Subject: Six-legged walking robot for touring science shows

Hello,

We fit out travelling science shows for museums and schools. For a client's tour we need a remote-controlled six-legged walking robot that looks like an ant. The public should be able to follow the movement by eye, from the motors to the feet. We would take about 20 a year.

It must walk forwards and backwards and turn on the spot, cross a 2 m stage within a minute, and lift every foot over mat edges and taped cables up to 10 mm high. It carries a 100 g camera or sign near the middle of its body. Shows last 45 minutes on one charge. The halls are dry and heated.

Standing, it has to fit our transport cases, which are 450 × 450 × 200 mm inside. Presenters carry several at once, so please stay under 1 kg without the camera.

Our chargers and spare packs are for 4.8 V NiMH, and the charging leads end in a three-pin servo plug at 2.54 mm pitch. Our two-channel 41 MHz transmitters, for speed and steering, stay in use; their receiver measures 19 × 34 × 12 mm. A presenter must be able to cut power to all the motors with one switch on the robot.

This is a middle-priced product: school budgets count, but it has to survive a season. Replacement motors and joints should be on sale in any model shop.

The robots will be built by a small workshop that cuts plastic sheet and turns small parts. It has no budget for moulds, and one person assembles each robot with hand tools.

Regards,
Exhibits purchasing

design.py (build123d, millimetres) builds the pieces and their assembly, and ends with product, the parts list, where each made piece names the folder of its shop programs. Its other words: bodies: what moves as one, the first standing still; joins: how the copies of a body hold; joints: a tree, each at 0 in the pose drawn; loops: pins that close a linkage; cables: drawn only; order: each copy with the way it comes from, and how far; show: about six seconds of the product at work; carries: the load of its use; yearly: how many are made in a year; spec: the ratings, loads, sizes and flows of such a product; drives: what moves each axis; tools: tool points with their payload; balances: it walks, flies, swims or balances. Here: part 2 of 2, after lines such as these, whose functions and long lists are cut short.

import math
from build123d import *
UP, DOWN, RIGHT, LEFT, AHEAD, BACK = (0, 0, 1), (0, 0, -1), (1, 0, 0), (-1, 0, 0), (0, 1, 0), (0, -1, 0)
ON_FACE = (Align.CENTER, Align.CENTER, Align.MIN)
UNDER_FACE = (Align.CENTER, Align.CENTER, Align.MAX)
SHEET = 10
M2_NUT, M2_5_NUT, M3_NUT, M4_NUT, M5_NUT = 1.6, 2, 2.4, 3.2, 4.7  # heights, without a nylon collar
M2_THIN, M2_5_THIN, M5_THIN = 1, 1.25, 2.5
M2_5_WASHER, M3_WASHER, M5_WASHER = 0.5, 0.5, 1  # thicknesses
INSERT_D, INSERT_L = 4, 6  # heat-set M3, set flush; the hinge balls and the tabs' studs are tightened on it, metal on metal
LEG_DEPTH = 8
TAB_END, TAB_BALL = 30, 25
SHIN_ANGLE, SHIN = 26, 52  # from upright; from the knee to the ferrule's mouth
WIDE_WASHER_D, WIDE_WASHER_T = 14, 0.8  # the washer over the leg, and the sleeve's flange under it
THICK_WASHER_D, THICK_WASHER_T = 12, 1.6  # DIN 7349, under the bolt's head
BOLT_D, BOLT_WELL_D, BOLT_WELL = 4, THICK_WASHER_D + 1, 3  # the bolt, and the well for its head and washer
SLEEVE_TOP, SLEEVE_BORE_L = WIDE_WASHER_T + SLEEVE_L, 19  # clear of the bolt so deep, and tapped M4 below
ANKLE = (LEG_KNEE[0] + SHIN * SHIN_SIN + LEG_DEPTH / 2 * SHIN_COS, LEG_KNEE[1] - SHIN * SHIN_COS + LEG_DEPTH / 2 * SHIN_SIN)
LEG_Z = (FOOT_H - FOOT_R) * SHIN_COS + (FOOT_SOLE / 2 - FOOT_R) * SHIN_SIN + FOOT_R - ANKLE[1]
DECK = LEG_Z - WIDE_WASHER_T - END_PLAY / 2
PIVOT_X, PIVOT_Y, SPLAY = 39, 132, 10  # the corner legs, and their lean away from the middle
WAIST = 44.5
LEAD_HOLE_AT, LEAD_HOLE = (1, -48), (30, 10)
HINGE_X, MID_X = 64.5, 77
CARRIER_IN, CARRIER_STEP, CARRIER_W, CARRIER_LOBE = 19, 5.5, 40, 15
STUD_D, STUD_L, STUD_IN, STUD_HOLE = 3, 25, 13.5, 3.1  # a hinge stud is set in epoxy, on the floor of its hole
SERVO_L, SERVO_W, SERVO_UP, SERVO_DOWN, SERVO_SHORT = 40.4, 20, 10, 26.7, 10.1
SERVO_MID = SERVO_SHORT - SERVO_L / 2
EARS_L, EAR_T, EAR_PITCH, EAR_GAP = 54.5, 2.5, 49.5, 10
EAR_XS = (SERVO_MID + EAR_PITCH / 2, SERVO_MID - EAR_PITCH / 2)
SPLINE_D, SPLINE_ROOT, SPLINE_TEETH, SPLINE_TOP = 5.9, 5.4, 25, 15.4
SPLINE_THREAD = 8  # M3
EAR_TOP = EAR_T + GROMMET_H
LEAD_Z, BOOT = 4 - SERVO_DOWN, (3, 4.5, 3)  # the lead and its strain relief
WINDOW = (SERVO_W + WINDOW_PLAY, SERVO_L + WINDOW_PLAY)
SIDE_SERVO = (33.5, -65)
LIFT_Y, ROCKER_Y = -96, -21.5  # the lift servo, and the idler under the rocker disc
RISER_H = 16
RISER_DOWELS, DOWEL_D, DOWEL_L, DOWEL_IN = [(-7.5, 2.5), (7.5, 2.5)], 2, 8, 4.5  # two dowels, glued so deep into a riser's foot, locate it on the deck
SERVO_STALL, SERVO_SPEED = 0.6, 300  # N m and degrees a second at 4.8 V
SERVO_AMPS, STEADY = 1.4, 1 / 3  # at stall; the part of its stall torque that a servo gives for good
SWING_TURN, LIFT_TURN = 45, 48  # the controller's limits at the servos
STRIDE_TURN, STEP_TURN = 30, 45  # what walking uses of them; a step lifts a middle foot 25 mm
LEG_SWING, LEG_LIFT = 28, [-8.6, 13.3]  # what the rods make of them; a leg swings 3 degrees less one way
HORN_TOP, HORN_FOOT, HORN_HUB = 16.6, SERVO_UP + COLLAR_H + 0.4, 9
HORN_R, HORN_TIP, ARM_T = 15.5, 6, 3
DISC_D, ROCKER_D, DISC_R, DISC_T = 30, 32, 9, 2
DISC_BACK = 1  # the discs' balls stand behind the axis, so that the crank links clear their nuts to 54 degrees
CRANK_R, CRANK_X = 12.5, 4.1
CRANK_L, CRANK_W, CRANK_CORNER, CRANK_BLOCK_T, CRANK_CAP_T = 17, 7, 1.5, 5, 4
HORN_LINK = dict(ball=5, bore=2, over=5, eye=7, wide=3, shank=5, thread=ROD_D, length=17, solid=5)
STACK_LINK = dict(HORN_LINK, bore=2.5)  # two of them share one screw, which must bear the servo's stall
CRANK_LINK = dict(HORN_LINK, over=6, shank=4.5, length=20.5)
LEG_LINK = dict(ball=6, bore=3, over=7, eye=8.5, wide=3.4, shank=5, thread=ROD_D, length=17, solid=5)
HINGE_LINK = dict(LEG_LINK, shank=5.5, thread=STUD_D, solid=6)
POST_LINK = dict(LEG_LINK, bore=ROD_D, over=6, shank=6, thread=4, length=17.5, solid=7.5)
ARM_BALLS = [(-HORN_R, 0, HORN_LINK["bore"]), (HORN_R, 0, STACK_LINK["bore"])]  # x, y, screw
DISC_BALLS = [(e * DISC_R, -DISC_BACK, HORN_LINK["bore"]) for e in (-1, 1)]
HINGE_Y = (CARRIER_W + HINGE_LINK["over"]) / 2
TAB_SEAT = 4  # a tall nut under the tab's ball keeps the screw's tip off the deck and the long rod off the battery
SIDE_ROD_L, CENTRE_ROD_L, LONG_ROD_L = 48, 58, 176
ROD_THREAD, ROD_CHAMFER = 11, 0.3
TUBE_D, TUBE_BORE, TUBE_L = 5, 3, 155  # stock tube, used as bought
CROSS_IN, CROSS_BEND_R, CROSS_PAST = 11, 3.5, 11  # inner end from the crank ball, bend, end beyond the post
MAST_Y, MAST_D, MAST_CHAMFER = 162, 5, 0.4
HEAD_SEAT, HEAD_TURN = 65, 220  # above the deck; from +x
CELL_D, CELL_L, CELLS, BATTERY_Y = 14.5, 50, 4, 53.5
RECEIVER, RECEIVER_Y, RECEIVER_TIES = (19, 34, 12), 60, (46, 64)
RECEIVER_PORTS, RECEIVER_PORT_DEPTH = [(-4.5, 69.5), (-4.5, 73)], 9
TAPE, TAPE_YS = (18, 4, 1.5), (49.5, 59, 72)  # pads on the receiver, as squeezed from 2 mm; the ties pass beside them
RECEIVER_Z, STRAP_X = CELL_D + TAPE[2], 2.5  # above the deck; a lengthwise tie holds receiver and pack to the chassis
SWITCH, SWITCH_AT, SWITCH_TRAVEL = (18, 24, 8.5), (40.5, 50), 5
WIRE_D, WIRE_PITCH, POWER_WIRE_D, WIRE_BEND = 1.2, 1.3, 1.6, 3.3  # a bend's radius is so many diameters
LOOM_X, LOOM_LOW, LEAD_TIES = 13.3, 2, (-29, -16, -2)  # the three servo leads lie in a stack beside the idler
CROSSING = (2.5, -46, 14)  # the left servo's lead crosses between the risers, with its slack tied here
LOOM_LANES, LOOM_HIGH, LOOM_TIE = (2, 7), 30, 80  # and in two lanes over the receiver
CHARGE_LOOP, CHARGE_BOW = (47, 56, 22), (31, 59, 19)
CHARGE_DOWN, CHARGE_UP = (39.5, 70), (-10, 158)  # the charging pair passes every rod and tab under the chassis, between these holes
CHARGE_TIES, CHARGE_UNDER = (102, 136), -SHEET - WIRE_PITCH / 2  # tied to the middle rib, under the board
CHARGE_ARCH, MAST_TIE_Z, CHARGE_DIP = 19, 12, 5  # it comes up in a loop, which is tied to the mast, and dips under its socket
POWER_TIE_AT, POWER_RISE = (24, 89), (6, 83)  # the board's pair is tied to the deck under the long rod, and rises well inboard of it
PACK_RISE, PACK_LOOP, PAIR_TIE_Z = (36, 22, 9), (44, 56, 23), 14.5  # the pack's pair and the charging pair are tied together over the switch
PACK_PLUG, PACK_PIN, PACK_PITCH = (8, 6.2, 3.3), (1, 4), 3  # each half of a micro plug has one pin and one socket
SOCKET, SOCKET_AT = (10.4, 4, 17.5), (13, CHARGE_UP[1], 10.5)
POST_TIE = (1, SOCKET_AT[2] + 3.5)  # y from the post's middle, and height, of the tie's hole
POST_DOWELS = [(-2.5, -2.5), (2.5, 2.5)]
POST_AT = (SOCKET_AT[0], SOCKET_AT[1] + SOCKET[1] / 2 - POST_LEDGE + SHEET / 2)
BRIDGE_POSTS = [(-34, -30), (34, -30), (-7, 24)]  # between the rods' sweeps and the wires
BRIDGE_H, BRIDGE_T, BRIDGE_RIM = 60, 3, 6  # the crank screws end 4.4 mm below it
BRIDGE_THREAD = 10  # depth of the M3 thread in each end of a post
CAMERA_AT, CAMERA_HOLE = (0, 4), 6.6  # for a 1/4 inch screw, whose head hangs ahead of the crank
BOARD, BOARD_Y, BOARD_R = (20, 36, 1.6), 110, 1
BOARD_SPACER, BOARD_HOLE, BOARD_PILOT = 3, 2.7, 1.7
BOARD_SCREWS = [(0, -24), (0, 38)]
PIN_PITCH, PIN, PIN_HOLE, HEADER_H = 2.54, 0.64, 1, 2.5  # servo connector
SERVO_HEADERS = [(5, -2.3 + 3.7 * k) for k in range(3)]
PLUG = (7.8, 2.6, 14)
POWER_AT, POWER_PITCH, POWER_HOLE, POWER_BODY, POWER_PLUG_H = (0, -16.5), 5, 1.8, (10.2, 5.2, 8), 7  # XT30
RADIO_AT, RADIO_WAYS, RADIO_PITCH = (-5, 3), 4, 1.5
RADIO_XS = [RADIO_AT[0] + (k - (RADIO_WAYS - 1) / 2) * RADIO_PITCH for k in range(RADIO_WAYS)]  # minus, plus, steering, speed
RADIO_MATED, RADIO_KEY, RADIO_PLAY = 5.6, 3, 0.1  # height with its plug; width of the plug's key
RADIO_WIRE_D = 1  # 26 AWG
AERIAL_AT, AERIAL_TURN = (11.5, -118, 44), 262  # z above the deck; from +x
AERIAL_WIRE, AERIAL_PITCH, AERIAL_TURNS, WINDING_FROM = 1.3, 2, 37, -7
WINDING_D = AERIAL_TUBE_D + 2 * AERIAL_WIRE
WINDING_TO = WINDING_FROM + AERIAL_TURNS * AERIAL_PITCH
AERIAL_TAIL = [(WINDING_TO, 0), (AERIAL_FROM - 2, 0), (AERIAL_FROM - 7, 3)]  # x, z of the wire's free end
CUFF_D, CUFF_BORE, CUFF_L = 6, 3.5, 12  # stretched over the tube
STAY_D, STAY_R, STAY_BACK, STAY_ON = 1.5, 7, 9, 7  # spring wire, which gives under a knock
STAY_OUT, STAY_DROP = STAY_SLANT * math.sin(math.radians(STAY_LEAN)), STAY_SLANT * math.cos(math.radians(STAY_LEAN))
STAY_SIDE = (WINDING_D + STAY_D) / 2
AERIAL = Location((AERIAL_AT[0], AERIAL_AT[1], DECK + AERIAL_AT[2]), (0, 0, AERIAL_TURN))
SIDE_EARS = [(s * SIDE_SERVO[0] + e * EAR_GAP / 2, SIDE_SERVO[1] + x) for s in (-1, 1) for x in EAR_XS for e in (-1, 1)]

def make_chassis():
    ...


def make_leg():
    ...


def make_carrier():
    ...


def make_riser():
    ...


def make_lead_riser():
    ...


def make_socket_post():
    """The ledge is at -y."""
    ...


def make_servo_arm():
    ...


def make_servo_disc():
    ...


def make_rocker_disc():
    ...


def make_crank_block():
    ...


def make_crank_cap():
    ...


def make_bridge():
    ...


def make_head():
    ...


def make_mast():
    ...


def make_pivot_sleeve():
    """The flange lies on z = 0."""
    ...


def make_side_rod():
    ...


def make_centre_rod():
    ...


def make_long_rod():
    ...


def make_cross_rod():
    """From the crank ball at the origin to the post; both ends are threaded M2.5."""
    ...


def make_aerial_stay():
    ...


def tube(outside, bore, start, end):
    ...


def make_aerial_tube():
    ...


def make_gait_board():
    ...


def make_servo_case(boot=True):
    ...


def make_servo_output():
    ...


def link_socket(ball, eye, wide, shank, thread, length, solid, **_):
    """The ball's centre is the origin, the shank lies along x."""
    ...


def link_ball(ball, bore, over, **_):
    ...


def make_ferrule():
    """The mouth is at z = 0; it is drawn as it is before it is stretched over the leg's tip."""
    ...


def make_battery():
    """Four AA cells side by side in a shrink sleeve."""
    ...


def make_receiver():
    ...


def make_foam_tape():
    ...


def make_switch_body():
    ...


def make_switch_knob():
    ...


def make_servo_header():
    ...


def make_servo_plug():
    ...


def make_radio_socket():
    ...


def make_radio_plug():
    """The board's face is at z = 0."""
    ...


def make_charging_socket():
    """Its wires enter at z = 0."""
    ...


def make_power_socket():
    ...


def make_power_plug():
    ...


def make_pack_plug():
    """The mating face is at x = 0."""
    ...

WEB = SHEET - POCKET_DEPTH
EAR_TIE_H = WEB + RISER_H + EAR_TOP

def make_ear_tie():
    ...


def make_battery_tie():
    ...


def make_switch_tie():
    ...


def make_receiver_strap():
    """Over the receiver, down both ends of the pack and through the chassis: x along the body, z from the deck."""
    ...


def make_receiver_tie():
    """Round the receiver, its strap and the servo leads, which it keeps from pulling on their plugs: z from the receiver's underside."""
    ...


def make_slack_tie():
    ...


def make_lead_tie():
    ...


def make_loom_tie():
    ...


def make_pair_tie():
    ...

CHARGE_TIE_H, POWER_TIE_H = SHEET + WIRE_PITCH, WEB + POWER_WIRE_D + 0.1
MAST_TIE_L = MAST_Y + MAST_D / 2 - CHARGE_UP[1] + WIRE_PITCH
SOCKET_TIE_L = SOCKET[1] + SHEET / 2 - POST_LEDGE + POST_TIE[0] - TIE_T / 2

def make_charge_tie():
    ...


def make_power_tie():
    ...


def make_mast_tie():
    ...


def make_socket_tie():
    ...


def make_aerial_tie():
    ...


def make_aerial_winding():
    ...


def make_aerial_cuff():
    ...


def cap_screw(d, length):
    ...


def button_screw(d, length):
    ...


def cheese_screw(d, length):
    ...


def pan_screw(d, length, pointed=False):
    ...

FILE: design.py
def nut(d, flats, high, collar=0):
    with BuildPart() as part:
        with BuildSketch():
            RegularPolygon(flats / 2, 6, major_radius=False)
        extrude(amount=high)
        with BuildSketch(Plane.XZ):
            Polygon((0, 0), (flats / 2, 0), (flats * 0.6, flats / 14), (flats * 0.6, high - flats / 14), (flats / 2, high), (0, high), align=None)
        revolve(axis=Axis.Z, mode=Mode.INTERSECT)
        if collar:
            with Locations((0, 0, high)):
                Cylinder(flats / 2 - 0.2, collar, align=ON_FACE)
            fillet(part.edges().sort_by(Axis.Z)[-1], collar / 3)
        Cylinder(d / 2, high + collar, align=ON_FACE, mode=Mode.SUBTRACT)
    return part.part


def washer(outside, bore, thick):
    with BuildPart() as part:
        with BuildSketch():
            Circle(outside / 2)
            Circle(bore / 2, mode=Mode.SUBTRACT)
        extrude(amount=thick)
    return part.part


def make_riser_dowel():
    with BuildPart() as dowel:
        Cylinder(DOWEL_D / 2, DOWEL_L, align=ON_FACE)
        chamfer(dowel.edges().filter_by(GeomType.CIRCLE), DOWEL_D / 10)
    return dowel.part


def make_insert():
    with BuildPart() as insert:
        Cylinder(INSERT_D / 2, INSERT_L, align=UNDER_FACE)
        Hole(HINGE_LINK["bore"] / 2)
    return insert.part


def make_hinge_stud():
    with BuildPart() as stud:
        Cylinder(STUD_D / 2, STUD_L, align=UNDER_FACE)
        chamfer(stud.edges().filter_by(GeomType.CIRCLE), ROD_CHAMFER)
    return stud.part


def make_bridge_post():
    """A hexagon spacer, tapped M3 at both ends."""
    with BuildPart() as post:
        with BuildSketch():
            RegularPolygon(5.5 / 2, 6, major_radius=False)
        extrude(amount=BRIDGE_H)
        for z, align in ((0, ON_FACE), (BRIDGE_H, UNDER_FACE)):
            with Locations((0, 0, z)):
                Cylinder(1.5, BRIDGE_THREAD, align=align, mode=Mode.SUBTRACT)
    return post.part


# Where each copy stands, on which body, and in what order it goes in

PLACES, BODIES, JOINS, JOINTS, LOOPS, DRIVES, ORDER = {}, {"frame": []}, [], [], [], [], []
SIDES = {-1: "left", 1: "right"}
FLIP = Rot(180, 0, 0)


def copy(piece, place, body="frame"):
    PLACES.setdefault(piece, []).append(place)
    name = f"{piece}-{len(PLACES[piece])}"
    BODIES.setdefault(body, []).append(name)
    return name


def step(names, way=UP, travel=40, steps=ORDER):
    names = [names] if isinstance(names, str) else list(names)
    steps.append({"put": names, "from": list(way), "travel": travel})
    return names[0]


def group(name, steps, way=UP, travel=40, within=ORDER, path=None):
    within.append({"group": name, "steps": steps})
    if path:
        within.append({"put": ["@" + name], "path": path})
    else:
        step("@" + name, way, travel, within)


def tied(name, *round_them, steps=ORDER):
    steps.append({"put": [name], "in_place": "tied"})
    JOINS.extend([name, other, "tie"] for other in round_them)


def hinge(name, moves, at, axis, reach, on="frame"):
    JOINTS.append({"name": name, "type": "hinge", "on": on, "moves": moves, "at": list(at), "axis": list(axis), "range": reach})


def aimed(start, end):
    """x from start toward end, z as nearly up as it can be."""
    x = (Vector(end) - Vector(start)).normalized()
    return Plane(start, x, x.cross(Vector(UP)).cross(x)).location


def pushrod_between(name, rod, ends):
    """The steps that make up a rod with a ball link on each end; ends: (kind of link, ball's centre, the ball's body), twice."""
    (_, a, first), (_, b, second) = ends
    middle, along = aimed((a + b) / 2, b), (b - a).normalized()
    steps = [{"put": [copy(rod, middle, name)]}]
    if rod == "Long rod":
        JOINS.append([step(copy("Carbon tube", middle, name), along, LONG_ROD_L, steps), steps[0]["put"][0], "glue"])
    for (kind, at, body), other, way in zip(ends, (b, a), (-along, along)):
        step([copy(kind + " link", aimed(at, other), name), copy(kind + " ball", Pos(at), body)], way, 15, steps)
    JOINTS.append({"name": name, "type": "ball", "on": first, "moves": name, "at": list(a), "axis": list(along)})
    LOOPS.append({"between": [name, second], "type": "ball", "at": list(b), "axis": list(UP)})
    return steps


def pivot_post(name, pivot, plate, body, within):
    """The sleeve is pressed into the plate, and the bolt is tightened in it by torque: a fixed post, before its leg goes on."""
    JOINS.append([step(copy("Pivot sleeve", pivot, body), steps=within), plate, "press"])
    seat = pivot * Pos(0, 0, BOLT_WELL - SHEET - THICK_WASHER_T)
    steps = [{"put": [copy("Pivot bolt", seat * FLIP, body)]}]
    step(copy("M4 washer", seat, body), UP, 45, steps)
    group(name + " bolt", steps, DOWN, 50, within)


def leg_on(place, body, within=ORDER):
    """A leg with its insert and its ferrule; gives the place of the ball on its tab."""
    steps = [{"put": [leg := copy("Leg", place, body)]}]
    JOINS.append([step(copy("Tab insert", place * Pos(-TAB_BALL, 0, LEG_DEPTH), body), UP, 10, steps), leg, "press"])
    foot = place * Pos(ANKLE[0], 0, ANKLE[1]) * Rot(0, -SHIN_ANGLE, 0)
    JOINS.append([step(copy("Ferrule", foot, body), -Plane(foot).z_dir, 20, steps), leg, "press"])
    group(body, steps, within=within)
    return (place * Pos(-TAB_BALL, 0, LEG_DEPTH + TAB_SEAT + LEG_LINK["over"] / 2)).position


def dowelled(name, piece, place, spots):
    """A block is located on the deck by two dowels, and glued there."""
    steps = [{"put": [block := copy(piece, place)]}]
    step(dowels := [copy("Riser dowel", place * Pos(*spot, DOWEL_IN - DOWEL_L)) for spot in spots], DOWN, 10, steps)
    JOINS.extend([block, other, "glue"] for other in (chassis, *dowels))
    group(name, steps)
    return block


ORDER.append({"put": [chassis := copy("Chassis", Pos(0, 0, DECK))]})
UNDER = DECK - SHEET

# Servos; the side ones slide into their open windows, the lift servo and the idler each go down between two dowelled risers
HORNS, OUTWARD = {}, {-1: Rot(0, 0, 180), 1: Rot(0, 0, 0)}
for s, side in SIDES.items():
    at = Pos(s * SIDE_SERVO[0], SIDE_SERVO[1], DECK)
    HORNS[side] = at * OUTWARD[-s], [copy("Side servo case", at * Rot(0, 0, 90)), copy("Side servo output", at * OUTWARD[-s], side + " horn")]
    step(HORNS[side][1], (s, 0, 0))
step([copy("Ear screw", Pos(x, y, DECK + EAR_TOP)) for x, y in SIDE_EARS])
for name, y, case, output in (("lift", LIFT_Y, "Servo case", "Servo output"), ("rocker", ROCKER_Y, "Idler case", "Idler shaft")):
    at = Pos(0, y, DECK + RISER_H)
    for piece, turn in (("Lead riser", 180), ("Riser", 0)):
        place = Pos(0, y - SERVO_MID, DECK) * Rot(0, 0, turn) * Pos(0, (WINDOW[1] + SHEET) / 2)
        dowelled(f"{name} {piece.lower()}", piece, place, RISER_DOWELS)
    HORNS[name] = at, [copy(case, at * Rot(0, 0, -90)), copy(output, at, name + " horn")]
    step(HORNS[name][1], travel=50)
    far_ears = [(e * EAR_GAP / 2, y - EAR_XS[1]) for e in (-1, 1)]
    step([copy("Riser screw", Pos(*ear, DECK + RISER_H + EAR_TOP)) for ear in far_ears])
    step([copy("M3 washer", Pos(*ear, DECK - WEB - M3_WASHER)) for ear in far_ears], DOWN)
    step([copy("M3 lock nut", Pos(*ear, DECK - WEB - M3_WASHER) * FLIP) for ear in far_ears], DOWN)
    tied(copy("Ear tie", Pos(0, y - EAR_XS[0], DECK - WEB + EAR_TIE_H / 2)), HORNS[name][1][0], chassis)

# Battery, switch, receiver and gait board
battery = step(copy("Battery", Pos(0, BATTERY_Y, DECK)))
tied(copy("Battery tie", Pos(0, BATTERY_Y, DECK + (CELL_D - WEB) / 2)), battery, chassis)
KNOB_AT = (SWITCH_AT[0] + SWITCH[0] / 2, SWITCH_AT[1] - SWITCH_TRAVEL / 2, DECK + SWITCH[2] / 2)
switch = step([copy("Switch body", Pos(*SWITCH_AT, DECK)), knob := copy("Switch knob", Pos(KNOB_AT), "knob")])
tied(copy("Switch tie", Location((*SWITCH_AT, DECK + (SWITCH[2] - SHEET) / 2), (0, 0, 90))), switch, chassis)
JOINTS.append({"name": "power", "type": "slide", "on": "frame", "moves": "knob", "at": list(KNOB_AT), "axis": list(AHEAD), "range": [0, SWITCH_TRAVEL], "holds_by": [switch, knob]})
RECEIVER_AT = Pos(0, 0, DECK + RECEIVER_Z)
steps = [{"put": [receiver := copy("Receiver", RECEIVER_AT * Pos(0, RECEIVER_Y))]}]
step(tapes := [copy("Foam tape", Pos(0, y, DECK + CELL_D)) for y in TAPE_YS], DOWN, 10, steps)
JOINS.extend([tape, receiver, "glue"] for tape in tapes)  # the tape's own adhesive, on one side only, so that the pack comes out
group("receiver", steps)
tied(copy("Receiver strap", Location((STRAP_X, BATTERY_Y, DECK), (0, 0, 90))), receiver, battery, chassis)
for y in RECEIVER_TIES:
    tied(copy("Receiver tie", RECEIVER_AT * Pos(0, y)), receiver)
# the charging pair is threaded through the chassis before its contacts go into their socket
for y in CHARGE_TIES:
    tied(copy("Charge tie", Pos(0, y, DECK - CHARGE_TIE_H / 2)), chassis)
tied(copy("Power tie", Location((*POWER_TIE_AT, DECK - WEB + POWER_TIE_H / 2), (0, 0, 90))), chassis)
BOARD_AT = Pos(0, BOARD_Y, DECK + BOARD_SPACER)
BOARD_TOP = BOARD_AT * Pos(0, 0, BOARD[2])
step([copy("Board spacer", Pos(x, BOARD_Y + y, DECK)) for x, y in BOARD_SCREWS])
steps = [{"put": [board := copy("Gait board", BOARD_AT)]}]
sockets = [copy("Servo header", BOARD_TOP * Pos(*at)) for at in SERVO_HEADERS] + [copy("Radio socket", BOARD_TOP * Pos(*RADIO_AT)), copy("Power socket", BOARD_TOP * Pos(*POWER_AT))]
step(sockets, steps=steps)
JOINS.extend([socket, board, "solder"] for socket in sockets)
group("gait board", steps)
step([copy("Board screw", BOARD_TOP * Pos(*at)) for at in BOARD_SCREWS])
plugs = [copy("Servo plug", BOARD_TOP * Pos(*at, HEADER_H)) for at in SERVO_HEADERS]
plugs += [copy("Radio plug", BOARD_TOP * Pos(*RADIO_AT)), copy("Power plug", BOARD_TOP * Pos(*POWER_AT, POWER_BODY[2]))]
plugs += [copy("Servo plug", RECEIVER_AT * Pos(*at, RECEIVER[2] - RECEIVER_PORT_DEPTH)) for at in RECEIVER_PORTS]
step(plugs)
JOINS.extend([plug, socket, "press"] for plug, socket in zip(plugs, sockets + [receiver, receiver]))  # held by their contacts' springs


def cross_rod(s):
    """The steps that screw a cross rod into its link, while it can still spin."""
    ball, rod = CRANK_BALLS[s], SIDES[s] + " cross rod"
    steps = [{"put": [copy("Cross rod", Pos(ball) * Rot(0, 90 - 90 * s, 0), rod)]}]
    step([copy("Crank link", aimed(ball, ball + (s, 0, 0)), rod), copy("Crank ball", Pos(ball), "rocker horn")], (-s, 0, 0), 15, steps)
    step(copy("M2.5 thin nut", POSTS[s] * Rot(90, 0, 0) * Pos(0, 0, POST_LINK["over"] / 2), rod), AHEAD, 20, steps)
    return steps


def fit_horn(name, piece, balls, thick, reach, driven=True):
    """On the bench each ball screw is locked in the horn by a thin nut, which a spanner can hold later; then the horn goes on its spline."""
    (at, unit), body = HORNS[name], name + " horn"
    steps = [{"put": [copy(piece, at, body)]}]
    for x, y, screw in balls:
        top, under = at * Pos(x, y, HORN_TOP), at * Pos(x, y, HORN_TOP - thick) * FLIP
        if screw == STACK_LINK["bore"]:
            washered = [{"put": [copy("Stack screw", under * Pos(0, 0, M2_5_WASHER), body)]}]
            step(copy("M2.5 washer", under, body), UP, 25, washered)
            group(name + " stack screw", washered, DOWN, 25, steps)
            step(copy("M2.5 washer", top, body), steps=steps)
            step(copy("M2.5 thin nut", top * Pos(0, 0, M2_5_WASHER), body), steps=steps)
        else:
            step(copy("Horn ball screw", under, body), DOWN, 25, steps)
            step(copy("M2 thin nut", top, body), steps=steps)
    if name == "rocker":
        crank = at * Pos(0, CRANK_R, HORN_TOP)
        step(copy("Crank block", crank, body), steps=steps)
        for s, side in SIDES.items():
            group(side + " cross rod", cross_rod(s), within=steps)
        step(copy("Crank cap", crank * Pos(0, 0, CRANK_BLOCK_T + CRANK_LINK["over"]), body), steps=steps)
        step([copy("Crank screw", crank * Pos(s * CRANK_X, 0, -thick) * FLIP, body) for s in SIDES], DOWN, 30, steps)
    group(body, steps)
    step(copy("Horn screw", at * Pos(0, 0, HORN_TOP), body))
    hinge(name, body, at.position, UP, [-reach, reach])
    if driven:
        DRIVES.append({"joint": name, "by": unit, "rated": STEADY * SERVO_STALL, "peak": SERVO_STALL, "speed": SERVO_SPEED})


def swing_rod(side, leg, rod, link, ball, tab, path=None):
    """The rod from a ball on the side horn to a leg's tab. On the bench the tab's ball is locked on its screw between two nuts; they turn as one into the tab's insert, to 0.5 N m."""
    name, body, half = f"{side} {leg} rod", f"{side} {leg} leg", LEG_LINK["over"] / 2
    steps = pushrod_between(name, rod, [(link, ball, side + " horn"), ("Leg", tab, body)])
    nutted = [{"put": [copy("Tab screw", Pos(tab + (0, 0, half + M3_NUT)), body)]}]
    step(copy("M3 nut", Pos(tab + (0, 0, half)), body), DOWN, 25, nutted)
    group(f"{side} {leg} tab screw", nutted, UP, 25, steps)
    step(copy("Tab spacer", Pos(tab - (0, 0, half + TAB_SEAT)), body), DOWN, 15, steps)
    group(name, steps, path=path)


def nut_on(ball, body, piece="M2 lock nut"):
    step(copy(piece, Pos(ball + (0, 0, HORN_LINK["over"] / 2)), body))


HORN_BALL_Z = DECK + HORN_TOP + M2_THIN + HORN_LINK["over"] / 2
STACK_BALL_Z = DECK + HORN_TOP + M2_5_WASHER + M2_5_THIN + STACK_LINK["over"] / 2
CRANK_Z = DECK + RISER_H + HORN_TOP + CRANK_BLOCK_T + CRANK_LINK["over"] / 2
CRANK_BALLS = {s: Vector(s * CRANK_X, ROCKER_Y + CRANK_R, CRANK_Z) for s in SIDES}
POSTS = {s: Pos(s * MID_X, 0, CRANK_Z) for s in SIDES}

# Corner legs: hind and front leg swing together, from two balls stacked on the horn's inner arm
for s, side in SIDES.items():
    fit_horn(side, "Servo arm", ARM_BALLS, ARM_T, SWING_TURN)
    inner = Vector(s * (SIDE_SERVO[0] - HORN_R), SIDE_SERVO[1], STACK_BALL_Z)
    upper = inner + (0, 0, STACK_LINK["over"])
    for e, leg, rod, ball in ((-1, "hind", "Side rod", inner), (1, "front", "Long rod", upper)):
        pivot, name = Pos(s * PIVOT_X, e * PIVOT_Y, DECK), f"{side} {leg} leg"
        pivot_post(name, pivot, chassis, "frame", ORDER)
        tab = leg_on(pivot * Pos(0, 0, LEG_Z - DECK) * OUTWARD[s] * Rot(0, 0, s * e * SPLAY), name)
        step(copy("Wide washer", pivot * Pos(0, 0, SLEEVE_TOP)))
        step(copy("M4 lock nut", pivot * Pos(0, 0, SLEEVE_TOP + WIDE_WASHER_T)))
        hinge(name, name, pivot.position, UP, [-LEG_SWING, LEG_SWING])
        swing_rod(side, leg, rod, "Stack", ball, tab)
    nut_on(upper, side + " horn", "M2.5 lock nut")

# Lift: through two parallel rods the lift servo turns the rocker disc, which carries the crank and runs free on its idler
fit_horn("lift", "Servo disc", DISC_BALLS, DISC_T, LIFT_TURN)
fit_horn("rocker", "Rocker disc", DISC_BALLS, DISC_T, LIFT_TURN, driven=False)
for s, side in SIDES.items():
    ends = [("Horn", Vector(s * DISC_R, y - DISC_BACK, HORN_BALL_Z + RISER_H), body) for y, body in ((LIFT_Y, "lift horn"), (ROCKER_Y, "rocker horn"))]
    group(side + " centre rod", pushrod_between(side + " centre rod", "Centre rod", ends))
    for _, ball, body in ends:
        nut_on(ball, body)


def hinge_link(s, e):
    """A ball link on its stud goes into the chassis's edge; the two balls of a side are its carrier's lift hinge."""
    at = Pos(s * HINGE_X, e * HINGE_Y, DECK - SHEET / 2)
    steps = [{"put": [stud := copy("Hinge stud", at * Plane((s * (WAIST - STUD_IN - HINGE_X), 0, 0), z_dir=(-s, 0, 0)).location)]}]
    step([copy("Hinge link", at * Plane((0, 0, 0), (-s, 0, 0), AHEAD).location), copy("Hinge ball", at * Rot(90, 0, 0), SIDES[s] + " carrier")], (s, 0, 0), 15, steps)
    group(f"{SIDES[s]} {'near' if e < 0 else 'far'} hinge link", steps, (s, 0, 0), 60)
    JOINS.append([stud, chassis, "glue"])


# Middle legs
for s, side in SIDES.items():
    carrier, name, rod = side + " carrier", side + " middle leg", side + " cross rod"
    lift, pivot, ball, post = Pos(s * HINGE_X, 0, DECK - SHEET / 2), Pos(s * MID_X, 0, DECK), CRANK_BALLS[s], POSTS[s]
    edges = {e: lift * Pos(0, e * CARRIER_W / 2) * Rot(-90 * e, 0, 0) for e in (-1, 1)}

    # on the bench the carrier gets its inserts, its post and its leg; the post link is screwed on as the pivot bolt's nut
    steps = [{"put": [plate := copy("Carrier", lift * OUTWARD[s], carrier)]}]
    for e, edge in edges.items():
        JOINS.append([step(copy("Hinge insert", edge, carrier), (0, e, 0), 10, steps), plate, "press"])
    pivot_post(name, pivot, plate, carrier, steps)
    tab = leg_on(pivot * Pos(0, 0, LEG_Z - DECK) * OUTWARD[s], name, steps)
    step(copy("Wide washer", pivot * Pos(0, 0, SLEEVE_TOP), carrier), steps=steps)
    step([copy("Post link", post * Plane((0, 0, 0), DOWN, AHEAD).location, carrier), copy("Post ball", post * Rot(90, 0, 0), rod)], UP, 20, steps)

    # it slides back over the cross rod's bent end to the near hinge ball; the far link follows, and is screwed on before its epoxy sets
    hinge_link(s, -1)
    group(carrier, steps, path=[[0, CROSS_PAST + POST_LINK["over"], 0], [s * 60, 0, 0]])
    step(copy("Hinge screw", edges[-1] * Pos(0, 0, HINGE_LINK["over"]), carrier), BACK, 20)
    step(copy("M2.5 lock nut", post * Rot(-90, 0, 0) * Pos(0, 0, POST_LINK["over"] / 2), rod), AHEAD, 20)
    hinge_link(s, 1)
    step(copy("Hinge screw", edges[1] * Pos(0, 0, HINGE_LINK["over"]), carrier), AHEAD, 20)
    hinge(side + " lift", carrier, lift.position, (0, -s, 0), LEG_LIFT)
    hinge(name, name, pivot.position, UP, [-LEG_SWING, LEG_SWING], on=carrier)
    JOINTS.append({"name": rod, "type": "ball", "on": "rocker horn", "moves": rod, "at": list(ball), "axis": list((post.position - ball).normalized())})
    LOOPS.append({"between": [rod, carrier], "type": "ball", "at": list(post.position), "axis": list(AHEAD)})

    # the horn's outer arm swings it against the corner legs
    outer = Vector(s * (SIDE_SERVO[0] + HORN_R), SIDE_SERVO[1], HORN_BALL_Z)
    swing_rod(side, "middle", "Side rod", "Horn", outer, tab, path=[[0, 0, 13], [0, -25, 0], [0, 0, 40]])
    nut_on(outer, side + " horn")

# Mast, charging socket, head and aerial
steps = [{"put": [mast := copy("Mast", Pos(0, MAST_Y, DECK))]}]
step(copy("M5 thin nut", Pos(0, MAST_Y, DECK + M5_WASHER)), DOWN, steps=steps)
step(copy("M5 washer", Pos(0, MAST_Y, DECK)), DOWN, steps=steps)
group("mast", steps)
step(copy("M5 washer", Pos(0, MAST_Y, UNDER - M5_WASHER)), DOWN)
step(copy("M5 lock nut", Pos(0, MAST_Y, UNDER - M5_WASHER) * FLIP), DOWN)
socket_post = dowelled("socket post", "Socket post", Pos(*POST_AT, DECK), POST_DOWELS)
socket = step(copy("Charging socket", Pos(0, 0, DECK) * Pos(SOCKET_AT)))
tied(copy("Socket tie", Pos(SOCKET_AT[0], SOCKET_AT[1] + (SOCKET_TIE_L - SOCKET[1]) / 2, DECK + POST_TIE[1]) * Rot(90, 0, 0)), socket, socket_post)
tied(copy("Mast tie", Pos(0, MAST_Y + (MAST_D - MAST_TIE_L) / 2, DECK + MAST_TIE_Z) * Rot(90, 0, 0)), mast)
JOINS.append([step(copy("Head", Location((0, MAST_Y, DECK + HEAD_SEAT), (0, 0, HEAD_TURN)))), mast, "glue"])
JOINS.append([stay := step(copy("Aerial stay", AERIAL)), chassis, "glue"])
steps = [{"put": [core := copy("Aerial tube", AERIAL)]}, {"put": [winding := copy("Aerial winding", AERIAL)], "in_place": "wound"}]
JOINS.append([winding, core, "linked"])
for x, way in ((WINDING_FROM - CUFF_L, -1), (WINDING_TO, 1)):
    JOINS.append([step(copy("Aerial cuff", AERIAL * Pos(x, 0, 0)), Plane(AERIAL).x_dir * way, 25, steps), core, "press"])
group("aerial", steps)
tied(copy("Aerial tie", AERIAL * Pos(0, STAY_D / 2) * Rot(0, 0, -90)), winding, stay)


def wire(colour, corners, d=WIRE_D):
    """A wire through corners (x, y, height from the deck), each rounded to its bend radius."""
    points = [Vector(x, y, DECK + z) for x, y, z in corners]
    ways = [(b - a).normalized() for a, b in zip(points, points[1:])]
    through = [(points[0], ways[0])]
    for corner, before, after in zip(points[1:], ways, ways[1:]):
        back = max(WIRE_BEND * d * math.tan(math.radians(before.get_angle(after) / 2)), 2)
        through += [(corner - before * back, before), (corner + after * back, after)]
    through.append((points[-1], ways[-1]))
    return {"d": d, "finish": colour + " plastic", "through": [["frame", list(p), list(way)] for p, way in through]}


def lead(corners, colours=("#f0a020", "#d02818", "#3a2014"), d=WIRE_D):
    """Wires side by side: signal, plus, minus. A corner's fourth and fifth number are the way across, if not x."""
    lanes = [(k - (len(colours) - 1) / 2) * (d + 0.1) for k in range(len(colours))]
    corners = [(*corner, 1, 0)[:5] for corner in corners]
    return [wire(colour, [(x + lane * u, y + lane * v, z) for x, y, z, u, v in corners], d) for colour, lane in zip(colours, lanes)]


def servo_lead(layer, *start):
    """From its start into the stack beside the idler, along the deck and over the receiver into its plug."""
    lift, (x, y) = layer * WIRE_PITCH, SERVO_HEADERS[layer]
    lane, high = LOOM_LANES[layer % 2], LOOM_HIGH + layer // 2 * WIRE_PITCH
    deck = [(LOOM_X, 20 - 0.8 * lift, LOOM_LOW + lift), (8.5, 26.5 - lift, 17 + lift / 2)]
    over = [(lane, 40 - lift / 2, high), (lane, LOOM_TIE - 2, high), (lane, LOOM_TIE + 8, high), (x, BOARD_Y + y, LOOM_HIGH + 2 * (lift - WIRE_PITCH)), (x, BOARD_Y + y, PLUG_TOP, SPREAD, 0)]
    return lead([*start, *deck, *over])


def from_under(layer, *under):
    """A servo lead that comes up through the lead hole, straight into the stack."""
    lift = layer * WIRE_PITCH
    hole = LEAD_HOLE_AT[1] + 2 - lift
    return servo_lead(layer, *under, (LOOM_X, hole, under[-1][2]), (LOOM_X, hole, LOOM_LOW + lift))


def radio_lead(port, x, top, **wires):
    """From a plug in the receiver to the radio plug, which its middle wire enters at x."""
    end, pitch = (x, BOARD_Y + RADIO_AT[1]), RADIO_WIRE_D + 0.1
    corners = [(*port, PORT_TOP, -PIN_PITCH / pitch, 0), (*port, top, -1, 0), (*end, top - 9, -1, 0), (*end, RADIO_TOP, -RADIO_PITCH / pitch, 0)]
    return lead(corners, d=RADIO_WIRE_D, **wires)


PLUG_TOP = BOARD_SPACER + BOARD[2] + HEADER_H + PLUG[2]
RADIO_TOP = BOARD_SPACER + BOARD[2] + RADIO_MATED
POWER_TOP = BOARD_SPACER + BOARD[2] + POWER_BODY[2] + POWER_PLUG_H
PORT_TOP = RECEIVER_Z + RECEIVER[2] - RECEIVER_PORT_DEPTH + PLUG[2]
SPREAD, ON_DECK = PIN_PITCH / WIRE_PITCH, POWER_WIRE_D / 2 + 0.05
BOOT_END = SERVO_SHORT + BOOT[0]
RAISED_LEAD, SIDE_LEAD_Y, PAIR = RISER_H + LEAD_Z, SIDE_SERVO[1] + BOOT_END, ("#d02818", "#181818")
UP_THE_STAY = [
    tuple((AERIAL * Pos(-STAY_BACK - STAY_D, y, z)).position - (0, 0, DECK))
    for y, z in ((STAY_SIDE + STAY_OUT, 1 - AERIAL_AT[2]), (STAY_SIDE + STAY_OUT, -STAY_DROP), (STAY_SIDE + 1.5, -8))
]
WINDING_START = tuple((AERIAL * Pos(WINDING_FROM + 1, 0.7, -WINDING_D / 2 + 0.1)).position - (0, 0, DECK))
PACK_JOINT = aimed((Vector(PACK_RISE) + Vector(PACK_LOOP)) / 2, PACK_LOOP)
PACK_ENDS = [tuple((PACK_JOINT * Pos(e * PACK_PLUG[0], 0)).position) for e in (-1, 1)]

# Rails: 4.8 V from the NiMH pack, through its own PTC fuse, its polarised plug, the slide switch (the stop: it cuts every drive) and the board's 5 A fuse and reverse diode,
#        to the servos: at stall 1.4 A to each, 4.2 A in all;
#        5 V, 30 mA, from the board's charge pump to the controller and the receiver; it holds while the servo rail sags to 3.3 V.
# Servos (motor, driver and potentiometer inside): right on J2, lift on J3, left on J4, each by its own three-wire lead. The idler has none.
# Receiver: one four-wire lead to J5, with minus, plus and steering from its first port and speed from its second; its aerial runs to the winding at the tail.
# With the switch off, the pack is on the charging socket.
CABLES = [
    *from_under(0, (SIDE_SERVO[0], SIDE_LEAD_Y, LEAD_Z, -1, 0), (SIDE_SERVO[0], -36, LEAD_Z, -1, -1), (LOOM_X, -36, LEAD_Z, 1, -1)),
    *from_under(1, (0, LIFT_Y - BOOT_END, RAISED_LEAD), (0, LIFT_Y - BOOT_END - 6, RAISED_LEAD), (0, LIFT_Y - BOOT_END - 6, -16), (0, LIFT_Y + 10, -16), (LOOM_X, LIFT_Y + 32, -16)),
    *servo_lead(
        2,
        (-SIDE_SERVO[0], SIDE_LEAD_Y, LEAD_Z), (-SIDE_SERVO[0], CROSSING[1], LEAD_Z, 1, -1), (-10, CROSSING[1], LEAD_Z, 0, -1),
        (-10, *CROSSING[1:], 0, -1), (LOOM_X, *CROSSING[1:], 1, -1), (LOOM_X, -36, LOOM_LOW + 2 * WIRE_PITCH),
    ),
    *radio_lead(RECEIVER_PORTS[0], RADIO_XS[1], PORT_TOP + 8),
    *radio_lead((RECEIVER_PORTS[1][0] + PIN_PITCH, RECEIVER_PORTS[1][1]), RADIO_XS[3], PORT_TOP + 5.5, colours=["#f0a020"]),
    # pack to its plug, and on to the switch
    *lead([(21, BATTERY_Y - CELL_L / 2, 8), (21, 18, 8, 1, 1), (*PACK_RISE, -1, 1), (*PACK_ENDS[0], -1, 0)], PAIR, POWER_WIRE_D),
    *lead([(*PACK_ENDS[1], -1, 0), (*PACK_LOOP, -1, 0), (*PACK_LOOP[:2], SWITCH[2], -1, 0)], PAIR, POWER_WIRE_D),
    # switch to board
    *lead([
        (34, SWITCH_AT[1] + SWITCH[1] / 2, 4), (34, POWER_TIE_AT[1], ON_DECK, 1, 1), (15, POWER_TIE_AT[1], ON_DECK, 0, 1), (*POWER_RISE, 12, 0, 1),
        (*POWER_RISE, 26, 0.7, 0.7), (0, BOARD_Y + POWER_AT[1], 26, 0.9, 0.5), (0, BOARD_Y + POWER_AT[1], POWER_TOP, 1.5, 0),
    ], PAIR[::-1], POWER_WIRE_D),
    # switch to charging socket: down through the chassis, along its middle rib, and up beside the mast
    *lead([
        (*CHARGE_LOOP[:2], SWITCH[2], 0, -1), (*CHARGE_LOOP, 0, -1), (*CHARGE_BOW, -1.5, -0.2), (*CHARGE_DOWN, 12, -0.9, 0.5), (*CHARGE_DOWN, CHARGE_UNDER - 2, -0.6, -0.8),
        (0, CHARGE_TIES[0] - 6, CHARGE_UNDER, -1, -0.5), (0, CHARGE_TIES[1] + 8, CHARGE_UNDER, -1, -0.3), (*CHARGE_UP, CHARGE_UNDER - 2, -0.8, -0.6),
        (*CHARGE_UP, CHARGE_ARCH, 0, -1), (0, CHARGE_UP[1], CHARGE_ARCH, 0, -1), (0, CHARGE_UP[1], CHARGE_DIP, 0, -1), (SOCKET_AT[0], SOCKET_AT[1] - 1, CHARGE_DIP, 0.5, -1), (*SOCKET_AT, SPREAD, 0),
    ], PAIR),
    # aerial
    wire("#6fae52", [(0, RECEIVER_Y - RECEIVER[1] / 2, 19), (0, 24, 19), (0, 24, 1), (18, 24, 1), (18, -100, 1), *UP_THE_STAY, WINDING_START], AERIAL_WIRE),
    # its free end is led back through the tube; the turn under the cuff is left out
    wire("#6fae52", [tuple((AERIAL * Pos(x, 0, z - DECK)).position) for x, z in AERIAL_TAIL], AERIAL_WIRE),
]
halves = [copy("Pack plug", Pos(0, 0, DECK) * PACK_JOINT * Rot(0, 0, turn)) for turn in (0, 180)]
steps = [{"put": halves[:1]}]
step(halves[1], Plane(PACK_JOINT).x_dir, 10, steps)
group("pack plug", steps)
JOINS.append([*halves, "press"])  # held by its contacts' springs
for y in LEAD_TIES:
    tied(copy("Lead tie", Pos(LOOM_X, y, DECK + LOOM_LOW + WIRE_PITCH)))
tied(copy("Slack tie", Pos(0, 0, DECK) * Location(CROSSING, (0, 0, 90))))
tied(copy("Loom tie", Pos(sum(LOOM_LANES) / 2, LOOM_TIE, DECK + LOOM_HIGH + WIRE_PITCH / 2)))
tied(copy("Pair tie", Pos(PACK_LOOP[0] + WIRE_PITCH / 2, PACK_LOOP[1], DECK + PAIR_TIE_Z) * Rot(90, 0, 0)))

# The bridge for the camera or sign goes on last, over the crank
bridge_feet = [Pos(x, y, DECK) for x, y in BRIDGE_POSTS]
step([copy("Bridge post", foot) for foot in bridge_feet], travel=70)
for k, foot in enumerate(bridge_feet, 1):
    seat = foot * Pos(0, 0, -SHEET - M3_WASHER)
    steps = [{"put": [copy("Bridge foot screw", seat * FLIP)]}]
    step(copy("M3 washer", seat), UP, 25, steps)
    group(f"bridge foot screw {k}", steps, DOWN)
step(copy("Bridge", Pos(0, 0, DECK + BRIDGE_H)))
bridge_tops = [foot * Pos(0, 0, BRIDGE_H + BRIDGE_T) for foot in bridge_feet]
step([copy("M3 washer", top) for top in bridge_tops])
step([copy("Bridge screw", top * Pos(0, 0, M3_WASHER)) for top in bridge_tops])


def pose(lift, swing, seconds):
    """A pose of the gait, in parts of a step and a stride. Lift 1 puts the left middle foot down; swing 1 pushes with that tripod."""
    return {"move": {"lift": lift * STEP_TURN, "left": -swing * STRIDE_TURN, "right": -swing * STRIDE_TURN}, "seconds": seconds}


GAIT_CYCLE = [pose(-1, 1, 0.5), pose(-1, -1, 0.7), pose(1, -1, 0.5), pose(1, 1, 0.7)]

if __name__ == "__main__":

    def copies(piece, shape):
        return [place * shape for place in PLACES[piece]]

    assembly = Compound(
        children=[
            *copies("Chassis", make_chassis()),  # Chassis
            *copies("Leg", make_leg()),  # Leg
            *copies("Carrier", make_carrier()),  # Carrier
            *copies("Riser", make_riser()),  # Riser
            *copies("Lead riser", make_lead_riser()),  # Lead riser
            *copies("Socket post", make_socket_post()),  # Socket post
            *copies("Servo arm", make_servo_arm()),  # Servo arm
            *copies("Servo disc", make_servo_disc()),  # Servo disc
            *copies("Rocker disc", make_rocker_disc()),  # Rocker disc
            *copies("Crank block", make_crank_block()),  # Crank block
            *copies("Crank cap", make_crank_cap()),  # Crank cap
            *copies("Bridge", make_bridge()),  # Bridge
            *copies("Head", make_head()),  # Head
            *copies("Mast", make_mast()),  # Mast
            *copies("Pivot sleeve", make_pivot_sleeve()),  # Pivot sleeve
            *copies("Side rod", make_side_rod()),  # Side rod
            *copies("Centre rod", make_centre_rod()),  # Centre rod
            *copies("Long rod", make_long_rod()),  # Long rod
            *copies("Cross rod", make_cross_rod()),  # Cross rod
            *copies("Aerial stay", make_aerial_stay()),  # Aerial stay
            *copies("Aerial tube", make_aerial_tube()),  # Aerial tube
            *copies("Gait board", make_gait_board()),  # Gait board
            *copies("Servo case", make_servo_case()),  # Servo case
            *copies("Servo output", make_servo_output()),  # Servo output
            *copies("Idler case", make_servo_case(boot=False)),  # Idler case
            *copies("Idler shaft", make_servo_output()),  # Idler shaft
            *copies("Side servo case", make_servo_case()),  # Side servo case
            *copies("Side servo output", make_servo_output()),  # Side servo output
            *copies("Horn link", link_socket(**HORN_LINK)),  # Horn link
            *copies("Horn ball", link_ball(**HORN_LINK)),  # Horn ball
            *copies("Stack link", link_socket(**STACK_LINK)),  # Stack link
            *copies("Stack ball", link_ball(**STACK_LINK)),  # Stack ball
            *copies("Crank link", link_socket(**CRANK_LINK)),  # Crank link
            *copies("Crank ball", link_ball(**CRANK_LINK)),  # Crank ball
            *copies("Leg link", link_socket(**LEG_LINK)),  # Leg link
            *copies("Leg ball", link_ball(**LEG_LINK)),  # Leg ball
            *copies("Hinge link", link_socket(**HINGE_LINK)),  # Hinge link
            *copies("Hinge ball", link_ball(**HINGE_LINK)),  # Hinge ball
            *copies("Post link", link_socket(**POST_LINK)),  # Post link
            *copies("Post ball", link_ball(**POST_LINK)),  # Post ball
            *copies("Carbon tube", tube(TUBE_D, TUBE_BORE, -TUBE_L / 2, TUBE_L / 2)),  # Carbon tube
            *copies("Ferrule", make_ferrule()),  # Ferrule
            *copies("Battery", make_battery()),  # Battery
            *copies("Receiver", make_receiver()),  # Receiver
            *copies("Foam tape", make_foam_tape()),  # Foam tape
            *copies("Switch body", make_switch_body()),  # Switch body
            *copies("Switch knob", make_switch_knob()),  # Switch knob
            *copies("Servo header", make_servo_header()),  # Servo header
            *copies("Servo plug", make_servo_plug()),  # Servo plug
            *copies("Radio socket", make_radio_socket()),  # Radio socket
            *copies("Radio plug", make_radio_plug()),  # Radio plug
            *copies("Charging socket", make_charging_socket()),  # Charging socket
            *copies("Power socket", make_power_socket()),  # Power socket
            *copies("Power plug", make_power_plug()),  # Power plug
            *copies("Pack plug", make_pack_plug()),  # Pack plug
            *copies("Ear tie", make_ear_tie()),  # Ear tie
            *copies("Battery tie", make_battery_tie()),  # Battery tie
            *copies("Switch tie", make_switch_tie()),  # Switch tie
            *copies("Receiver tie", make_receiver_tie()),  # Receiver tie
            *copies("Receiver strap", make_receiver_strap()),  # Receiver strap
            *copies("Lead tie", make_lead_tie()),  # Lead tie
            *copies("Slack tie", make_slack_tie()),  # Slack tie
            *copies("Loom tie", make_loom_tie()),  # Loom tie
            *copies("Pair tie", make_pair_tie()),  # Pair tie
            *copies("Charge tie", make_charge_tie()),  # Charge tie
            *copies("Power tie", make_power_tie()),  # Power tie
            *copies("Mast tie", make_mast_tie()),  # Mast tie
            *copies("Socket tie", make_socket_tie()),  # Socket tie
            *copies("Aerial tie", make_aerial_tie()),  # Aerial tie
            *copies("Aerial winding", make_aerial_winding()),  # Aerial winding
            *copies("Aerial cuff", make_aerial_cuff()),  # Aerial cuff
            *copies("Pivot bolt", pan_screw(BOLT_D, 40)),  # Pivot bolt
            *copies("Tab screw", cap_screw(3, 20)),  # Tab screw
            *copies("Hinge screw", cheese_screw(3, 12)),  # Hinge screw
            *copies("Horn ball screw", cap_screw(2, 16)),  # Horn ball screw
            *copies("Stack screw", button_screw(2.5, 20)),  # Stack screw
            *copies("Crank screw", pan_screw(2, 25)),  # Crank screw
            *copies("Horn screw", pan_screw(3, 8)),  # Horn screw
            *copies("Riser screw", pan_screw(3, 30)),  # Riser screw
            *copies("Ear screw", pan_screw(2.9, 9.5, pointed=True)),  # Ear screw
            *copies("Board screw", pan_screw(2.2, 13, pointed=True)),  # Board screw
            *copies("Bridge screw", pan_screw(3, 8)),  # Bridge screw
            *copies("Bridge foot screw", pan_screw(3, 16)),  # Bridge foot screw
            *copies("Hinge stud", make_hinge_stud()),  # Hinge stud
            *copies("Hinge insert", make_insert()),  # Hinge insert
            *copies("Tab insert", make_insert()),  # Tab insert
            *copies("Riser dowel", make_riser_dowel()),  # Riser dowel
            *copies("M5 lock nut", nut(5, 8, M5_NUT, collar=1.5)),  # M5 lock nut
            *copies("M5 thin nut", nut(5, 8, M5_THIN)),  # M5 thin nut
            *copies("M4 lock nut", nut(4, 7, M4_NUT, collar=1.8)),  # M4 lock nut
            *copies("M3 lock nut", nut(3, 5.5, M3_NUT, collar=1.6)),  # M3 lock nut
            *copies("M3 nut", nut(3, 5.5, M3_NUT)),  # M3 nut
            *copies("M2.5 lock nut", nut(2.5, 5, M2_5_NUT, collar=0.75)),  # M2.5 lock nut
            *copies("M2.5 thin nut", nut(2.5, 5, M2_5_THIN)),  # M2.5 thin nut
            *copies("M2 lock nut", nut(2, 4, M2_NUT, collar=0.6)),  # M2 lock nut
            *copies("M2 thin nut", nut(2, 4, M2_THIN)),  # M2 thin nut
            *copies("M5 washer", washer(10, 5.3, M5_WASHER)),  # M5 washer
            *copies("Wide washer", washer(WIDE_WASHER_D, 4.3, WIDE_WASHER_T)),  # Wide washer
            *copies("M4 washer", washer(THICK_WASHER_D, 4.3, THICK_WASHER_T)),  # M4 washer
            *copies("M3 washer", washer(7, 3.2, M3_WASHER)),  # M3 washer
            *copies("M2.5 washer", washer(6, 2.7, M2_5_WASHER)),  # M2.5 washer
            *copies("Tab spacer", nut(3, 5.5, TAB_SEAT)),  # Tab spacer
            *copies("Board spacer", washer(5, 2.7, BOARD_SPACER)),  # Board spacer
            *copies("Bridge post", make_bridge_post()),  # Bridge post
        ]
    )


def made(folder, material="ABS", finish="white plastic", **more):
    return {"folder": folder, "material": material, "finish": finish, **more}


def bought(name, material, finish, grams, **more):
    return {"bought": name, "material": material, "finish": finish, "grams": grams, **more}


def thread(male, d, start, end):
    return {"male": male, "d": d, "pitch": {2: 0.4, 2.5: 0.45, 3: 0.5, 4: 0.7}[d], "from": list(start), "to": list(end)}


def ball_link(kind, name, link, grams):
    tapped = thread(False, link["thread"], (link["length"], 0, 0), (link["solid"] + 0.6, 0, 0))
    return {kind + " link": bought(name, "PA6", "black plastic", grams[0], threads=[tapped]), kind + " ball": bought(name, "steel", "nickel", grams[1])}


def tie(size):
    return bought(f"cable tie {size}, nylon", "PA6", "#f0ede4 plastic", 0.3, flexible=True)


SERVO = f"hobby servo standard 44 g, high torque, ball bearing, {SERVO_STALL} N m at 4.8 V, {SERVO_AMPS} A"
IDLER = "passive idler, standard servo size: case with a free 25-tooth shaft in two ball bearings"
OUTPUT_THREAD = [thread(False, 3, (0, 0, SPLINE_TOP), (0, 0, SPLINE_TOP - SPLINE_THREAD))]
SLIDE_SWITCH = "RC slide switch with leads and charging lead, 6 V 5 A"
STEEL = dict(material="stainless steel 304", finish="stainless steel")

product = {
    "name": "Six-legged walking robot",
    "yearly": 20,
    "pieces": {
        "Chassis": made("chassis"),
        "Leg": made("leg"),
        "Carrier": made("carrier"),
        "Riser": made("riser"),
        "Lead riser": made("lead_riser"),
        "Socket post": made("socket_post"),
        "Servo arm": made("servo_arm", "acetal (POM)"),
        "Servo disc": made("servo_disc", "acetal (POM)", "#efe8dc plastic"),
        "Rocker disc": made("rocker_disc", "acetal (POM)", "#efe8dc plastic"),
        "Crank block": made("crank_block", "acetal (POM)"),
        "Crank cap": made("crank_cap", "acetal (POM)"),
        "Bridge": made("bridge", "PC", "clear"),
        "Head": made("head"),
        "Mast": made("mast", "aluminium 7075-T6", "aluminium"),
        "Pivot sleeve": made("pivot_sleeve", "aluminium 7075-T6", "aluminium"),  # the clamp bends its thin flange with about 350 MPa, against 500
        "Side rod": made("side_rod", **STEEL),
        "Centre rod": made("centre_rod", **STEEL),
        "Long rod": made("long_rod", **STEEL),
        "Cross rod": made("cross_rod", **STEEL),
        "Aerial stay": made("aerial_stay", "spring steel", "blackened steel"),
        "Aerial tube": made("aerial_tube", "PC", "clear"),
        "Gait board": made("gait_board", "FR4", "black"),
        "Servo case": bought(SERVO, "PA6-GF30", "#262422 plastic", 42.8),
        "Servo output": bought(SERVO, "PA6", "black plastic", 1.2, threads=OUTPUT_THREAD),
        "Idler case": bought(IDLER, "PA6-GF30", "#262422 plastic", 16),
        "Idler shaft": bought(IDLER, "PA6", "black plastic", 1.2, threads=OUTPUT_THREAD),
        "Side servo case": bought(SERVO, "PA6-GF30", "#302924 plastic", 42.8),
        "Side servo output": bought(SERVO, "PA6", "black plastic", 1.2, threads=OUTPUT_THREAD),
        **ball_link("Horn", "ball link M2.5 x 17, 5 mm ball, bore 2", HORN_LINK, (0.3, 0.4)),
        **ball_link("Stack", "ball link M2.5 x 17, 5 mm ball, bore 2.5", STACK_LINK, (0.3, 0.35)),
        **ball_link("Crank", "ball link M2.5 x 20.5, 5 mm ball, bore 2", CRANK_LINK, (0.4, 0.4)),
        **ball_link("Leg", "ball link M2.5 x 17, 6 mm ball, bore 3", LEG_LINK, (0.4, 0.6)),
        **ball_link("Hinge", "ball link M3 x 17, 6 mm ball, bore 3", HINGE_LINK, (0.4, 0.6)),
        **ball_link("Post", "ball link M4 x 17.5, 6 mm ball, bore 2.5", POST_LINK, (0.4, 0.7)),
        "Carbon tube": bought("carbon fibre tube 5 x 3 x 155", "carbon fibre", "#1c1a17 plastic", 2.9),
        "Ferrule": bought("rubber ferrule for 10 mm tube, sole 20.5", "rubber", "black rubber", 5),
        "Battery": bought("NiMH receiver battery pack 4 x AA flat, 4.8 V 2000 mAh, with 5 A PTC fuse", "steel", "white plastic", 110),
        "Receiver": bought("RC receiver 41 MHz, 2 channels, 4.8 V 10 mA", "ABS", "#2a2726 plastic", 11),
        "Foam tape": bought("foam tape 2 mm, adhesive on one side", "foam", "black", 0.02),
        "Switch body": bought(SLIDE_SWITCH, "PA6", "black plastic", 7),
        "Switch knob": bought(SLIDE_SWITCH, "PA6", "black plastic", 0.3),
        "Servo header": bought("pin header 1x3, 2.54 mm pitch, 3 A", "PBT-GF30", "black plastic", 0.2),
        "Servo plug": bought("servo plug, 3 pins, 2.54 mm pitch, 3 A", "PA6", "black plastic", 0.4),
        "Radio socket": bought("JST ZH board socket B4B-ZR-3.4, keyed, 4 pins, 1.5 mm pitch, 1 A", "PA6", "#f0ede4 plastic", 0.1),
        "Radio plug": bought("JST ZH cable plug ZHR-4, keyed, 4 pins, 1.5 mm pitch, 1 A", "PA6", "#f0ede4 plastic", 0.1),
        "Charging socket": bought("servo extension socket, shrouded, 3 pins, 2.54 mm pitch, 3 A", "PA6", "black plastic", 0.7),
        "Power socket": bought("XT30 board socket, 2 pins, 15 A", "PA6", "yellow plastic", 0.9),
        "Power plug": bought("XT30 cable plug, 2 pins, 15 A", "PA6", "yellow plastic", 0.9),
        "Pack plug": bought("micro battery plug, polarised, 2 pins, 10 A", "PA6", "red plastic", 0.4),
        "Ear tie": tie("2.5 x 100"),
        "Battery tie": tie("3.6 x 200"),
        "Switch tie": tie("2.5 x 160"),
        "Receiver tie": tie("2.5 x 100"),
        "Receiver strap": tie("2.5 x 200"),
        "Lead tie": tie("2.5 x 100"),
        "Slack tie": dict(tie("2.5 x 100"), flexible=False),
        "Loom tie": tie("2.5 x 100"),
        "Pair tie": tie("2.5 x 100"),
        "Charge tie": tie("2.5 x 100"),
        "Power tie": tie("2.5 x 100"),
        "Mast tie": tie("2.5 x 100"),
        "Socket tie": tie("2.5 x 100"),
        "Aerial tie": tie("3.6 x 140"),
        "Aerial winding": bought("aerial wire 1.3 mm, PVC on copper, 1 m", "copper wire in pvc", "#6fae52 plastic", 2.5),
        "Aerial cuff": bought("silicone tube 5.5 x 3.5 x 12", "silicone", "#e8ddd0 plastic", 0.2),
        "Pivot bolt": {"bought": "ISO7045 M4x40", "finish": "zinc steel"},  # grade 8.8, threaded to the head
        "Tab screw": bought("socket cap screw DIN 912 M3 x 20, grade 8.8, threaded to the head, with reusable locking patch DIN 267-28", "steel", "zinc steel", 1.3, threads=[thread(True, 3, (0, 0, 0), (0, 0, -20))]),
        "Hinge screw": bought("cheese head screw DIN 84 M3 x 12, with locking patch DIN 267-28", "steel", "zinc steel", 0.9, threads=[thread(True, 3, (0, 0, 0), (0, 0, -12))]),
        "Horn ball screw": {"bought": "ISO4762 M2x16", "finish": "zinc steel"},  # grade 8.8: 450 MPa on the discs at stall and full turn, against 640
        "Stack screw": {"bought": "ISO7380 M2.5x20", "finish": "zinc steel"},  # grade 10.9: 660 MPa at stall and full turn, against 900
        "Crank screw": bought("pan head screw DIN 7985 M2 x 25, grade 8.8", "steel", "zinc steel", 0.6, threads=[dict(thread(True, 2, (0, 0, 0), (0, 0, -25)), pitch=-0.4)]),
        "Horn screw": {"bought": "ISO7045 M3x8", "finish": "blackened steel"},
        "Riser screw": {"bought": "ISO7045 M3x30"},
        "Ear screw": {"bought": "TAPPING 2.9x9.5"},
        "Board screw": {"bought": "TAPPING 2.2x13"},
        "Bridge screw": bought("pan head screw DIN 7985 M3 x 8, with locking patch DIN 267-28", "steel", "zinc steel", 0.8, threads=[thread(True, 3, (0, 0, 0), (0, 0, -8))]),
        "Bridge foot screw": bought("pan head screw DIN 7985 M3 x 16, with locking patch DIN 267-28", "steel", "zinc steel", 1.3, threads=[thread(True, 3, (0, 0, 0), (0, 0, -16))]),
        "Hinge stud": bought("threaded stud DIN 976 M3 x 25, grade 8.8", "steel", "zinc steel", 1.1, threads=[thread(True, STUD_D, (0, 0, 0), (0, 0, -STUD_L))]),
        "Hinge insert": {"bought": "INSERT M3x6"},
        "Tab insert": {"bought": "INSERT M3x6"},
        "Riser dowel": {"bought": "ISO2338 2x8"},
        "M5 lock nut": {"bought": "ISO7040 M5"},
        "M5 thin nut": {"bought": "ISO4035 M5"},
        "M4 lock nut": {"bought": "ISO10511 M4"},
        "M3 lock nut": {"bought": "ISO10511 M3"},
        "M3 nut": {"bought": "ISO4032 M3"},
        "M2.5 lock nut": {"bought": "ISO10511 M2.5"},
        "M2.5 thin nut": {"bought": "ISO4035 M2.5"},
        "M2 lock nut": {"bought": "ISO10511 M2"},
        "M2 thin nut": {"bought": "ISO4035 M2"},
        "M5 washer": {"bought": "ISO7089 M5"},
        "Wide washer": bought("wide washer NF E25-513 L M4, 14 x 0.8", "steel", "zinc steel", 0.9),
        "M4 washer": bought("thick washer DIN 7349 M4, 12 x 1.6", "steel", "zinc steel", 1.2),
        "M3 washer": {"bought": "ISO7089 M3"},
        "M2.5 washer": {"bought": "ISO7089 M2.5"},
        "Tab spacer": bought("hexagon spacer nut M3 x 4, tapped through, 5.5 across flats, aluminium", "aluminium 6061-T6", "aluminium", 0.2, threads=[thread(False, 3, (0, 0, 0), (0, 0, TAB_SEAT))]),
        "Board spacer": bought("round spacer M2.5 x 3, bore 2.7, outside 5, nylon", "PA6", "white plastic", 0.05),
        "Bridge post": bought(
            "hexagon spacer M3 x 60, tapped at both ends, 5.5 across flats, aluminium", "aluminium 6061-T6", "aluminium", 3.9,
            threads=[thread(False, 3, (0, 0, 0), (0, 0, BRIDGE_THREAD)), thread(False, 3, (0, 0, BRIDGE_H), (0, 0, BRIDGE_H - BRIDGE_THREAD))],
        ),
    },
    "bodies": BODIES,
    "joins": JOINS,
    "joints": JOINTS,
    "loops": LOOPS,
    "drives": DRIVES,
    "tools": [{"on": "Bridge-1", "at": [*CAMERA_AT, DECK + BRIDGE_H + BRIDGE_T], "payload_kg": 0.1}],
    "balances": True,  # it walks
    "cables": CABLES,
    "order": ORDER,
    "show": [pose(1, 0, 0.3), pose(1, 1, 0.4), *GAIT_CYCLE, *GAIT_CYCLE, pose(-1, 1, 0.4), pose(-1, 0, 0.4), pose(0, 0, 0.3)],
    "carries": [{"on": ["Bridge-1"], "newtons": 1}],
    "spec": {
        "grams": 920,
        "volts": 4.8,
        "work": [
            {"drive": "lift", "by": "motor", "out": "left lift", "travel": 21, "newtons": 700, "rated": 1000 * STEADY * SERVO_STALL},
            {"drive": "left", "by": "motor", "out": "left hind leg", "travel": 50, "newtons": 2 * 150, "rated": 1000 * STEADY * SERVO_STALL},  # hind and front leg are planted together
        ],
    },
}
